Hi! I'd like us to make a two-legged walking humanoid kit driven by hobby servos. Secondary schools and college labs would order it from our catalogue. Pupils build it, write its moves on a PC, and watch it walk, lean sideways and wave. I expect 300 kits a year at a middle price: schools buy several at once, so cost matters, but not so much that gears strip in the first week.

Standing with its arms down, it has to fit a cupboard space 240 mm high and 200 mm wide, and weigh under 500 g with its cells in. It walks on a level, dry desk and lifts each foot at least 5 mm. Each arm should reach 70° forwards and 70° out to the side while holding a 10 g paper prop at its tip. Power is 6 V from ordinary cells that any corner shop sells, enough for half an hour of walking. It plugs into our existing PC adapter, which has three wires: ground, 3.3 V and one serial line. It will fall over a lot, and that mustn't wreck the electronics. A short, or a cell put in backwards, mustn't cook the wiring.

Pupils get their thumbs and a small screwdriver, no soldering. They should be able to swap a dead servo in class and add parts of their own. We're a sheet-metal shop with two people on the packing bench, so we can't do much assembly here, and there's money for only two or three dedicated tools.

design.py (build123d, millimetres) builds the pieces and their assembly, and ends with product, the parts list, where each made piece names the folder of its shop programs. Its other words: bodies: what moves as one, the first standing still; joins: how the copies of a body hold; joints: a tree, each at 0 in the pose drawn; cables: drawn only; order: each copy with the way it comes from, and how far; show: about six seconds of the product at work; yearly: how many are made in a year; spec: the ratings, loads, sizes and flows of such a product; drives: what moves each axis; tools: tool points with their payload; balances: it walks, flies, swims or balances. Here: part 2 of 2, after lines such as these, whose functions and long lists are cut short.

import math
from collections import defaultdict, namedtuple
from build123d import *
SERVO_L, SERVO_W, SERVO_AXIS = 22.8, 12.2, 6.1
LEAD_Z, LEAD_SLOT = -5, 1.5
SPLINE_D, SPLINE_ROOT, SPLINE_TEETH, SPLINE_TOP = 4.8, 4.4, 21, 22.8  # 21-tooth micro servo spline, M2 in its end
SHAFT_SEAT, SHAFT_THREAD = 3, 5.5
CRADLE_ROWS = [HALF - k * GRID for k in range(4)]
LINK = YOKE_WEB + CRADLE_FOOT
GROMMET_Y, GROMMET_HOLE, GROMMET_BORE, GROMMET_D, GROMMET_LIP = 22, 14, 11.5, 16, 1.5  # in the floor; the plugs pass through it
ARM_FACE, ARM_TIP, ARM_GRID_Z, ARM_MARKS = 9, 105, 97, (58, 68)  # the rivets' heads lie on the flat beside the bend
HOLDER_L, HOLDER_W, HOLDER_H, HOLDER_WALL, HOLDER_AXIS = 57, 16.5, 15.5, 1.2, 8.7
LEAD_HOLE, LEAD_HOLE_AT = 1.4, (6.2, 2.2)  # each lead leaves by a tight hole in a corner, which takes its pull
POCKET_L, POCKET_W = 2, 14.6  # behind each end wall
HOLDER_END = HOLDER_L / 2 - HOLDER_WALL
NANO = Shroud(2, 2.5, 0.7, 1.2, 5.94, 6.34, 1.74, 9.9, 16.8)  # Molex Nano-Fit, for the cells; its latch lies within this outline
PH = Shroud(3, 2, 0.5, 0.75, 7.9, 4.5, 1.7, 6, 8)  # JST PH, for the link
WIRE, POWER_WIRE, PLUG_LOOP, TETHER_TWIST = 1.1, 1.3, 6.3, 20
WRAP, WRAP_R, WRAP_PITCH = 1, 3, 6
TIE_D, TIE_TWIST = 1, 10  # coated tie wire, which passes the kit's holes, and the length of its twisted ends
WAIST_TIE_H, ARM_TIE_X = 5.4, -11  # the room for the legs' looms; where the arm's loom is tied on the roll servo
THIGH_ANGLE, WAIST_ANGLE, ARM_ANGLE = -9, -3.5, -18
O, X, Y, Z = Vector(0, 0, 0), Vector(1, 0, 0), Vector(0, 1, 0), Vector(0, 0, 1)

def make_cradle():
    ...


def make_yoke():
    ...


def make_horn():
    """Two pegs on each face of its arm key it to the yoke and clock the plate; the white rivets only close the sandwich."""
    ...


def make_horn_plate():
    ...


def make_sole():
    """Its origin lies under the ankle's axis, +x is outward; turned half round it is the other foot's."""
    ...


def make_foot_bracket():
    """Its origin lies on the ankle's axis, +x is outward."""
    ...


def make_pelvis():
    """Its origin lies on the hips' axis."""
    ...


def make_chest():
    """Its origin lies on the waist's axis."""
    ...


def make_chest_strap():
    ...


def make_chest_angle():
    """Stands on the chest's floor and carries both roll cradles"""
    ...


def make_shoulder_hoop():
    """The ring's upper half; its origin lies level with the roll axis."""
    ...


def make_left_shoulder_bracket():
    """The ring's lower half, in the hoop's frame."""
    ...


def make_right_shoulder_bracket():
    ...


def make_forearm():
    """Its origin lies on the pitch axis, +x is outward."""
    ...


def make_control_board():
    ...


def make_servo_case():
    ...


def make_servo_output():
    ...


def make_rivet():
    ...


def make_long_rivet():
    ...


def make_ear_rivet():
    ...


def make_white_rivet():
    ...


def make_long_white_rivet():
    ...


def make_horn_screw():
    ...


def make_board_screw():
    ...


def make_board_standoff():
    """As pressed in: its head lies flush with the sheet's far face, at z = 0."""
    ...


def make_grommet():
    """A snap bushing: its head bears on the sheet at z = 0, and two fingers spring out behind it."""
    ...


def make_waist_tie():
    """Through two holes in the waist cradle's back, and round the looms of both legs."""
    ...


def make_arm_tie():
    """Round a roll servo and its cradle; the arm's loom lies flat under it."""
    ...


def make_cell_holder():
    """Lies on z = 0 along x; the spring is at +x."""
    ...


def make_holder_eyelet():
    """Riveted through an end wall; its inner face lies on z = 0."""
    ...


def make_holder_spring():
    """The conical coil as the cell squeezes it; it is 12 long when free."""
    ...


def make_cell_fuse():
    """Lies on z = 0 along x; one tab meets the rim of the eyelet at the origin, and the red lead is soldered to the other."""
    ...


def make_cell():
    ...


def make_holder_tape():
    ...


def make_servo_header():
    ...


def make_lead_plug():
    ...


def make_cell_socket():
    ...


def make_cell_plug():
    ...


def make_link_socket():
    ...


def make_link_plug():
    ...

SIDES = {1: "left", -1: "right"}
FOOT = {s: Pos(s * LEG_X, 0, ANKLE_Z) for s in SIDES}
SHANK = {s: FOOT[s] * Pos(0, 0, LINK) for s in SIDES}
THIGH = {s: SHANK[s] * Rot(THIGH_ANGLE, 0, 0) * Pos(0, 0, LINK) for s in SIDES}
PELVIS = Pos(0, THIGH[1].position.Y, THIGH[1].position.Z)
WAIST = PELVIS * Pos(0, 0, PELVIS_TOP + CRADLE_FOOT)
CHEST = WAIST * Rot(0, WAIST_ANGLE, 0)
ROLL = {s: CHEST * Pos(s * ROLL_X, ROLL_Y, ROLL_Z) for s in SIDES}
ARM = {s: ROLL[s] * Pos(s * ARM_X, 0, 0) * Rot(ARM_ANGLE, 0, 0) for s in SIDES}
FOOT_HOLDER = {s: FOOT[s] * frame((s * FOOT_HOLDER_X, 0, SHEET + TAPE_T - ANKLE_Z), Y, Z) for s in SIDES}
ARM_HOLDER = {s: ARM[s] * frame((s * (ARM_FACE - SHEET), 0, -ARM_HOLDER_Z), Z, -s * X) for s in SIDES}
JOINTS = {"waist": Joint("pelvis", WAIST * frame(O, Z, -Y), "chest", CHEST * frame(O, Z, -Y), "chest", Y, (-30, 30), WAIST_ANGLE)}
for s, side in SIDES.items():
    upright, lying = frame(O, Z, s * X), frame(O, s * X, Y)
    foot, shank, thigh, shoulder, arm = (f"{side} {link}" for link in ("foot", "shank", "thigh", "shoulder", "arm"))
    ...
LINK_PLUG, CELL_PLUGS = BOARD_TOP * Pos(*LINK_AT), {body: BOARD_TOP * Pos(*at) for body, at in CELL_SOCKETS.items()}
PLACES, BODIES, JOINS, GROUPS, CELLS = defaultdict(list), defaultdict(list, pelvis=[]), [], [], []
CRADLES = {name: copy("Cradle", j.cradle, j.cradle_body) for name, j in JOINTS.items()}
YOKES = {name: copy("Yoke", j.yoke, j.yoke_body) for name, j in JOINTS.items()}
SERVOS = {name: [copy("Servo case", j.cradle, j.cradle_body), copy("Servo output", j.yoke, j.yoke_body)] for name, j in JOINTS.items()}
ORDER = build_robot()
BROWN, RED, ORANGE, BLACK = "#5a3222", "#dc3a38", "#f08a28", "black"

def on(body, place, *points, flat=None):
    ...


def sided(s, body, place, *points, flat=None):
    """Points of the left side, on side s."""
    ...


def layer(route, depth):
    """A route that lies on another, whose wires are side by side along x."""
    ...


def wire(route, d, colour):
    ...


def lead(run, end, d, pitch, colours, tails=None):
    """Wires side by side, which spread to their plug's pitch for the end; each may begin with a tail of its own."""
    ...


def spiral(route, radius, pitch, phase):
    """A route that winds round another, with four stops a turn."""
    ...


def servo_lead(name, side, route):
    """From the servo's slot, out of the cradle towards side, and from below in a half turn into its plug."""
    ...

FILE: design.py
def cell_lead(body, place, black, red, route):
    """Black from the holder's spring and red from its fuse, each through its hole, and then as a pair to their plug."""
    y, z = LEAD_HOLE_AT
    spring = on(body, place, *[(HOLDER_END - POCKET_L / 2, v, z) for v in (0, y, HOLDER_W / 2)])
    fuse = on(body, place, (-HOLDER_END, y, z), (-HOLDER_L / 2, y, z))
    end = on("chest", CELL_PLUGS[body], (0, -4, NANO.mated + 5), (0, 0, NANO.mated + 0.3), (0, 0, NANO.mated), flat=X)
    return lead(route, end, POWER_WIRE, NANO.pitch, (BLACK, RED), (spring + black, fuse + red))


def leg_cables(s):
    """The loom passes close by the axes of knee and hip in two spiral wraps, is tied behind the waist, and crosses the waist's axis."""
    foot, shank, thigh, ankle, knee, hip = (f"{SIDES[s]} {word}" for word in ("foot", "shank", "thigh", "ankle", "knee", "hip"))
    at_knee, bow = THIGH[s] * Pos(0, 0, -LINK), (BEHIND, (-6, 17, 4), (-11, 18, -2))
    shin = sided(s, shank, SHANK[s], (-23, 21, -39), (-23, 19, -26), (-22, 11, -9), flat=X)
    upper = sided(s, thigh, THIGH[s], (-22.5, 9, -28), (-22.5, 11, -16), flat=X) + sided(s, "pelvis", PELVIS, (4.5, 12, -3), flat=X)
    trunk = sided(s, "pelvis", WAIST, (2.5, 15, -28), *[(1.7, 14.8, CRADLE_ROWS[-1] + z) for z in (-1, 1)], flat=X) + sided(s, "chest", CHEST, (2, 21, -7), (3, 31, 1), flat=X)
    loom = shin + sided(s, thigh, at_knee, (-22.5, 7, 1), flat=X) + upper + trunk
    cables = servo_lead(ankle, -Z, sided(s, foot, FOOT[s], (-8, 10.5, -9), (-10, 17, -9), (-17, 22, -4)) + loom + sided(s, "chest", CHEST, (4.5, 44, 4.5)))
    cables += servo_lead(knee, Y, sided(s, shank, SHANK[s], *bow) + sided(s, thigh, at_knee, (-17, 12, 2), (-20, 6, 11), flat=X) + layer(upper + trunk, -WIRE) + sided(s, "chest", CHEST, (7, 44, 5)))
    cables += servo_lead(hip, Y, sided(s, thigh, THIGH[s], *bow) + sided(s, "pelvis", PELVIS, (9.5, 13, -1), (5, 11, 6), flat=X) + layer(trunk, -2 * WIRE) + sided(s, "chest", CHEST, (9.5, 44, 5.5)))
    pair = sided(s, foot, FOOT[s], (-4, 30, -8.5), flat=Z) + sided(s, foot, FOOT[s], (-17, 26, -4)) + layer(loom, (WIRE + POWER_WIRE) / 2)
    pair += sided(s, "chest", CHEST, (1.5, 48, 5), (1.5, 56, 14), (1.5, 57, 23), (3, 61, 31), flat=X)
    cables += cell_lead(foot, FOOT_HOLDER[s], on(foot, FOOT[s], *FOOT_BLACK[s]), on(foot, FOOT[s], *FOOT_RED[s]), pair)
    return cables + [wire(spiral(bundle, WRAP_R, WRAP_PITCH, phase), WRAP, BLACK) for bundle in (shin, upper) for phase in (0, 50, 100)]


def arm_cables(s):
    """The loom runs through the ring, is tied flat on the roll servo below the hoop's swing, and leaves the chest downward by the grommet."""
    shoulder, arm, roll, pitch = (f"{SIDES[s]} {word}" for word in ("shoulder", "arm", "shoulder roll", "shoulder pitch"))

    def tied(lane):
        return sided(s, "chest", ROLL[s], *[(ARM_TIE_X + x, lane, (SERVO_W + POWER_WIRE) / 2) for x in (2 * TIE_D, -2 * TIE_D)], flat=Y)

    down = sided(s, "chest", CHEST, (2.2, 11, 42.7), (2, 19, 39), (1.8, GROMMET_Y, 30), (1.8, GROMMET_Y, 20), (3, 27, 12), (5, 35, 8.7), flat=X)
    route = sided(s, "chest", ROLL[s], (4, LEAD_Z, 8.7), (-3, LEAD_Z, 7.8)) + tied(LEAD_Z) + sided(s, "chest", CHEST, (4.5, 0.5, 41.3))
    cables = servo_lead(roll, Z, route + layer(down, 1.2) + sided(s, "chest", CHEST, (11, 42, 9.7)))
    route = sided(s, arm, ARM[s], BEHIND, (-1.5, 14, 7), (2.5, 14.5, 0.5), (-2, 14.5, -6), (-9, 15.5, -3))  # a loop for the pitch
    route += sided(s, shoulder, ROLL[s], (27, 18, 5)) + sided(s, shoulder, ROLL[s], (22.5, 12.3, 12), (15, 8, 13), flat=Y)
    route += sided(s, "chest", ROLL[s], (5, -2, 13), (-3, -2, 9)) + tied(-1.4) + sided(s, "chest", CHEST, (6, 3, 42.5))
    cables += servo_lead(pitch, Y, route + down + sided(s, "chest", CHEST, (15, 41, 6)))
    pair = on(arm, ARM[s], ARM_PAIR[s][0], flat=X) + on(arm, ARM[s], *ARM_PAIR[s][1:])
    pair += sided(s, shoulder, ROLL[s], (28, 20, 8)) + sided(s, shoulder, ROLL[s], (23, 13, 13.7), (15, 9, 14.5), flat=Y)
    pair += sided(s, "chest", ROLL[s], (4, 1.5, 14), (-3, 1.5, 9.5)) + tied(1.8) + sided(s, "chest", CHEST, (7, 5, 43.3))
    pair += layer(down, -1.3) + sided(s, "chest", CHEST, (1.8, 47, 9), (1.5, 54.3, 16), (1.8, 55, 24), (8, 59, 31), flat=X)
    return cables + cell_lead(arm, ARM_HOLDER[s], on(arm, ARM[s], (s * 5.8, s * 12.7, -29.5)), on(arm, ARM[s], *ARM_RED[s]), pair)


BEHIND = (-5.5, 10, 8.5)  # where a lead comes out behind an upright cradle
FOOT_BLACK = {1: [(12, 28, -10.5)], -1: [(-49, 31, -10.5), (-44, 35.5, -10.5), (-16, 32, -10.5)]}
FOOT_RED = {1: [(28.5, -33.5, -6), (27.5, -28.5, -1), (28, -23, 1), (29.5, -10, 3), (29, 10, 3), (22, 23, 0), (9, 29, -6)],
            -1: [(-47, -33.5, -8.5), (-51.5, -28.5, -7), (-51.5, -23, -6.5), (-46, 5, -3), (-43, 24, 5), (-32, 32, 3), (-12, 32, -6)]}
ARM_RED = {1: [(1, 8.5, -93.5), (-3, 11.5, -88), (-2, 12, -82), (5, 11.5, -64), (9, 12, -46), (8, 13, -32)],
           -1: [(-4.5, -10.5, -93), (-4.5, -15, -88.5), (-4.5, -14.5, -83), (-5.5, -10.5, -60), (-6.5, -12, -33)]}
ARM_PAIR = {1: [(5, 13, -23), (-2, 12, -15), (-9, 18, -11)],
            -1: [(-3, -10.5, -23), (-1, -4, -20.5), (2, 7, -20), (6, 13, -25), (8, 16, -32), (13, 22, -31), (13, 22, -20)]}

# Between a tie and the servo or holder the wires lie free, and slide in their wraps. With all joints at the worst ends of their ranges,
# each lead still has 15 to spare there. Servo leads are 250 long and the holders' 400; what is over is folded under the board
CABLES = servo_lead("waist", -X, on("pelvis", WAIST, (-10, 5, 8.5), (-15, 9, 6), (-17, 18, 1)) + on("chest", CHEST, (-14, 32, 1), (-12, 46, 4.5)))
CABLES += [cable for s in SIDES for cable in leg_cables(s) + arm_cables(s)]

# The tether to the computer: three twisted wires that hang from the board and trail on the floor. A tug pulls its plug off.
TETHER = on("chest", LINK_PLUG, (0, 0, PH.mated), (0, 0, PH.mated + 3), (0, -7, PH.mated + 10), (0, -20, PH.mated + 7), (4, -30, PH.mated - 3))
TETHER += on("pelvis", Pos(), (17, 46, 134), (18, 46, 112), (25, 47, 78), (32, 56, 43), (46, 56, 21), (62, 53, 4), (78, 42, 1.8), (93, 43, 1.8), (102, 54, 1.8), (108, 69, 1.8))
CABLES += [wire(spiral(TETHER, WIRE / math.sqrt(3), TETHER_TWIST, 120 * k), WIRE, colour) for k, colour in enumerate((BLACK, RED, ORANGE))]


def copies(piece, shape):
    return [place * shape for place in PLACES[piece]]


if __name__ == "__main__":
    assembly = Compound(children=[
        *copies("Cradle", make_cradle()),  # Cradle
        *copies("Yoke", make_yoke()),  # Yoke
        *copies("Horn", make_horn()),  # Horn
        *copies("Horn plate", make_horn_plate()),  # Horn plate
        *copies("Sole", make_sole()),  # Sole
        *copies("Foot bracket", make_foot_bracket()),  # Foot bracket
        *copies("Pelvis", make_pelvis()),  # Pelvis
        *copies("Chest", make_chest()),  # Chest
        *copies("Chest strap", make_chest_strap()),  # Chest strap
        *copies("Chest angle", make_chest_angle()),  # Chest angle
        *copies("Shoulder hoop", make_shoulder_hoop()),  # Shoulder hoop
        *copies("Left shoulder bracket", make_left_shoulder_bracket()),  # Left shoulder bracket
        *copies("Right shoulder bracket", make_right_shoulder_bracket()),  # Right shoulder bracket
        *copies("Forearm", make_forearm()),  # Forearm
        *copies("Control board", make_control_board()),  # Control board
        *copies("Servo case", make_servo_case()),  # Servo case
        *copies("Servo output", make_servo_output()),  # Servo output
        *copies("Horn screw", make_horn_screw()),  # Horn screw
        *copies("Rivet", make_rivet()),  # Rivet
        *copies("Long rivet", make_long_rivet()),  # Long rivet
        *copies("Ear rivet", make_ear_rivet()),  # Ear rivet
        *copies("White rivet", make_white_rivet()),  # White rivet
        *copies("Long white rivet", make_long_white_rivet()),  # Long white rivet
        *copies("Cell holder", make_cell_holder()),  # Cell holder
        *copies("Holder eyelet", make_holder_eyelet()),  # Holder eyelet
        *copies("Holder spring", make_holder_spring()),  # Holder spring
        *copies("Holder tape", make_holder_tape()),  # Holder tape
        *copies("Cell", make_cell()),  # Cell
        *copies("Cell fuse", make_cell_fuse()),  # Cell fuse
        *copies("Board standoff", make_board_standoff()),  # Board standoff
        *copies("Board screw", make_board_screw()),  # Board screw
        *copies("Servo header", make_servo_header()),  # Servo header
        *copies("Lead plug", make_lead_plug()),  # Lead plug
        *copies("Cell socket", make_cell_socket()),  # Cell socket
        *copies("Cell plug", make_cell_plug()),  # Cell plug
        *copies("Link socket", make_link_socket()),  # Link socket
        *copies("Link plug", make_link_plug()),  # Link plug
        *copies("Grommet", make_grommet()),  # Grommet
        *copies("Waist tie", make_waist_tie()),  # Waist tie
        *copies("Arm tie", make_arm_tie()),  # Arm tie
    ])

SERVO, HOLDER = "hobby servo micro 13 g, metal gears, 0.18 N m (MG90S, 4.8 to 6 V)", "battery holder 1 x AA, 57 x 16.5 x 15.5, leads, 1.5 V"
TIE = "plastic-coated tie wire 1 mm"
STALL, SPEED = 0.177, 600  # N m and degrees a second at 4.8 V: 1.8 kgf cm, 60 degrees in 0.10 s
BRACKETS = ("Cradle", "Yoke", "Horn plate", "Sole", "Foot bracket", "Pelvis", "Chest", "Chest strap", "Chest angle", "Shoulder hoop", "Left shoulder bracket", "Right shoulder bracket", "Forearm")


def bought(name, material, finish, grams, **more):
    return {"bought": name, "material": material, "finish": finish, "grams": grams, **more}


def pose(seconds, angles):
    return {"move": {name: angle - JOINTS[name].angle for name, angle in angles.items()}, "seconds": seconds}


def both(joint, left, right):
    return {f"left {joint}": left, f"right {joint}": right}


# The gait, in degrees. Knee and hip turn equally but opposite ways, so that the soles stay level.
LEAN, PUSH, SWAY, STRIDE, ARMS_CLEAR, ARM_OUT, ARM_SWING = 12, 24, 12, 14, 15, 45, 30
LEVEL = {"waist": 0, **both("ankle", 0, 0), **both("shoulder roll", ARMS_CLEAR, ARMS_CLEAR)}


def step(s, left, right):
    """On the foot of side s, to these angles of the thighs: both ankles roll the weight over it, the free foot pushing with its outer edge;
    that foot levels and swings, reaches for the floor with the same edge, and lets the body down."""
    standing, free = SIDES[s], f"{SIDES[-s]} ankle"
    arms = both("shoulder pitch", *[ARM_SWING * (right - left) / (2 * STRIDE) * side for side in SIDES])
    return [pose(0.5, {f"{standing} ankle": -s * LEAN, free: -s * PUSH, "waist": s * SWAY, f"{standing} shoulder roll": ARM_OUT}),
            pose(0.5, {free: -s * LEAN, **both("hip", left, right), **both("knee", -left, -right), **arms}),
            pose(0.2, {free: -s * PUSH}), pose(0.45, LEVEL)]


product = {
    "name": "Servo biped robot kit",
    "yearly": 300,
    "pieces": {
        **{name: {"folder": name.lower().replace(" ", "_"), "material": "aluminium 5052-H32", "finish": "aluminium"} for name in BRACKETS},
        "Horn": {"folder": "horn", "material": "acetal (POM)", "finish": "black plastic"},
        "Control board": {"folder": "control_board", "material": "FR4", "finish": "green plastic"},
        "Servo case": bought(SERVO, "PA6-GF30", "black plastic", 12.7),
        "Servo output": bought(SERVO, "brass", "brass", 0.7, threads=[{"male": False, "d": 2, "pitch": 0.4, "from": [0, 0, SPLINE_TOP], "to": [0, 0, SPLINE_TOP - SHAFT_THREAD]}]),
        "Horn screw": {"bought": "ISO7045 M2x5", "finish": "zinc steel"},
        "Rivet": bought("nylon push rivet 2 mm, grip 2, black", "PA6", "black plastic", 0.05, set=True),
        "Long rivet": bought("nylon push rivet 2 mm, grip 3, black", "PA6", "black plastic", 0.05, set=True),
        "Ear rivet": bought("nylon push rivet 2 mm, small head, grip 3, black", "PA6", "black plastic", 0.04, set=True),
        "White rivet": bought("nylon push rivet 2 mm, grip 4, white", "PA6", "white plastic", 0.06, set=True),
        "Long white rivet": bought("nylon push rivet 2 mm, grip 5, white", "PA6", "white plastic", 0.06, set=True),
        "Cell holder": bought(HOLDER, "ABS", "black plastic", 3.8),
        "Holder eyelet": bought(HOLDER, "brass", "nickel", 0.13),
        "Holder spring": bought(HOLDER, "spring steel", "nickel", 0.2, flexible=True),
        "Holder tape": bought("double-sided acrylic foam tape 40 x 12 x 0.5", "foam", "dark grey plastic", 0.2),
        "Cell": {"bought": "CELL AA", "finish": "#23282a paint", "grams": 23},
        "Board standoff": {"bought": "STANDOFF M2.5x6", "finish": "zinc steel"},
        "Board screw": {"bought": "ISO7045 M2.5x6", "finish": "zinc steel"},
        "Cell fuse": bought("resettable battery fuse (PTC) with tabs, holds 1.35 A, trips at 2.7 A or 85 C, 8 V, 0.03 ohm", "copper", "nickel", 0.05),
        "Servo header": bought("pin header 3x10, 2.54 mm pitch, straight, 3 A", "brass", "black plastic", 1.8),
        "Lead plug": bought("JR servo plug, 3 contacts, 2.54 mm pitch, 3 A", "PA6", "black plastic", 0.4),
        "Cell socket": bought("Molex Nano-Fit header 105309, 2 pins, keyed, 8 A", "brass", "black plastic", 0.35),
        "Cell plug": bought("Molex Nano-Fit plug 105307, 2 contacts, keyed, latched, 8 A", "PA6", "black plastic", 0.35),
        "Link socket": bought("JST PH header B3B-PH-K, 3 pins, keyed, 2 A", "brass", "white plastic", 0.17),
        "Link plug": bought("JST PH plug PHR-3, 3 contacts, keyed, 2 A", "PA6", "white plastic", 0.2),
        "Grommet": bought("nylon snap bushing for a 14 mm hole, bore 11.5, 1 mm panel", "PA6", "black plastic", 0.5),
        "Waist tie": bought(f"{TIE}, 55 long", "steel", "black plastic", 0.13, flexible=True),
        "Arm tie": bought(f"{TIE}, 110 long", "steel", "black plastic", 0.26, flexible=True),
    },
    "bodies": dict(BODIES),
    "joins": JOINS,
    "joints": [{"name": name, "type": "hinge", "on": j.yoke_body if j.moves == j.cradle_body else j.cradle_body, "moves": j.moves,
                "at": list(j.yoke.position), "axis": list(j.axis), "range": [limit - j.angle for limit in j.limits]} for name, j in JOINTS.items()],
    # Both ankles share the shift of weight, and a foot lifts only once the weight is over the other sole: with eased moves no servo gives more than 0.085 N m.
    # While an arm is beside the hip, the controller keeps its roll at 0 or more, and no less than the chest's lean to that side: the cell clears by 4.5.
    "drives": [{"joint": name, "by": SERVOS[name], "rated": STALL / 2, "peak": STALL, "speed": SPEED, "brake": False} for name in JOINTS],
    "tools": [{"on": f"Forearm-{k + 1}", "at": list((ARM[s] * Pos(s * ARM_FACE, 0, -ARM_TIP)).position), "payload_kg": 0.01} for k, s in enumerate(SIDES)],
    "balances": True,
    # Servo rail: four AA cells, 6 V, which the board puts in series; each has its own AWG 22 pair and keyed, latched 8 A plug. Cells, springs, fuses and
    # wires make 1.1 ohm. Walking draws 0.9 A, which leaves 5.0 V; part-used cells give 3.9 V at the 1.4 A peaks, where stall is still 0.14 N m.
    # All eleven servos stalled draw 3.1 A. The fuse in each holder lies ahead of all wire, and opens on a short or (through a diode) a reversed string.
    # The controllers read the current at a shunt, and stop all pulses after a second over 1.5 A, or three at 0.4 A more than the pose drew when taught:
    # a blocked servo or a fallen robot goes limp. The slide switch works a MOSFET, which cuts all drives.
    # Logic rail: 3.3 V, 0.25 A from a regulator on the servo rail, for the two controllers, the current amplifier, the lamp and the link.
    # Each servo (0.7 A stalled) has its driver and potentiometer inside, and no brake; its own three-wire lead takes ground, 6 V and pulses
    # from the header that CHANNELS gives it. The tether, on a keyed plug of its own kind, carries ground, 3.3 V and one serial wire to the computer's adapter
    "cables": CABLES,
    "order": ORDER,
    "show": [
        pose(0.3, LEVEL), *step(-1, -STRIDE, STRIDE), *step(1, STRIDE, -STRIDE), *step(-1, THIGH_ANGLE, THIGH_ANGLE),
        pose(0.7, {**both("shoulder roll", 75, 75), **both("shoulder pitch", -60, -60)}),
        pose(0.7, {name: j.angle for name, j in JOINTS.items()}),
    ],
    "spec": {"grams": 400, "volts": 6},
}
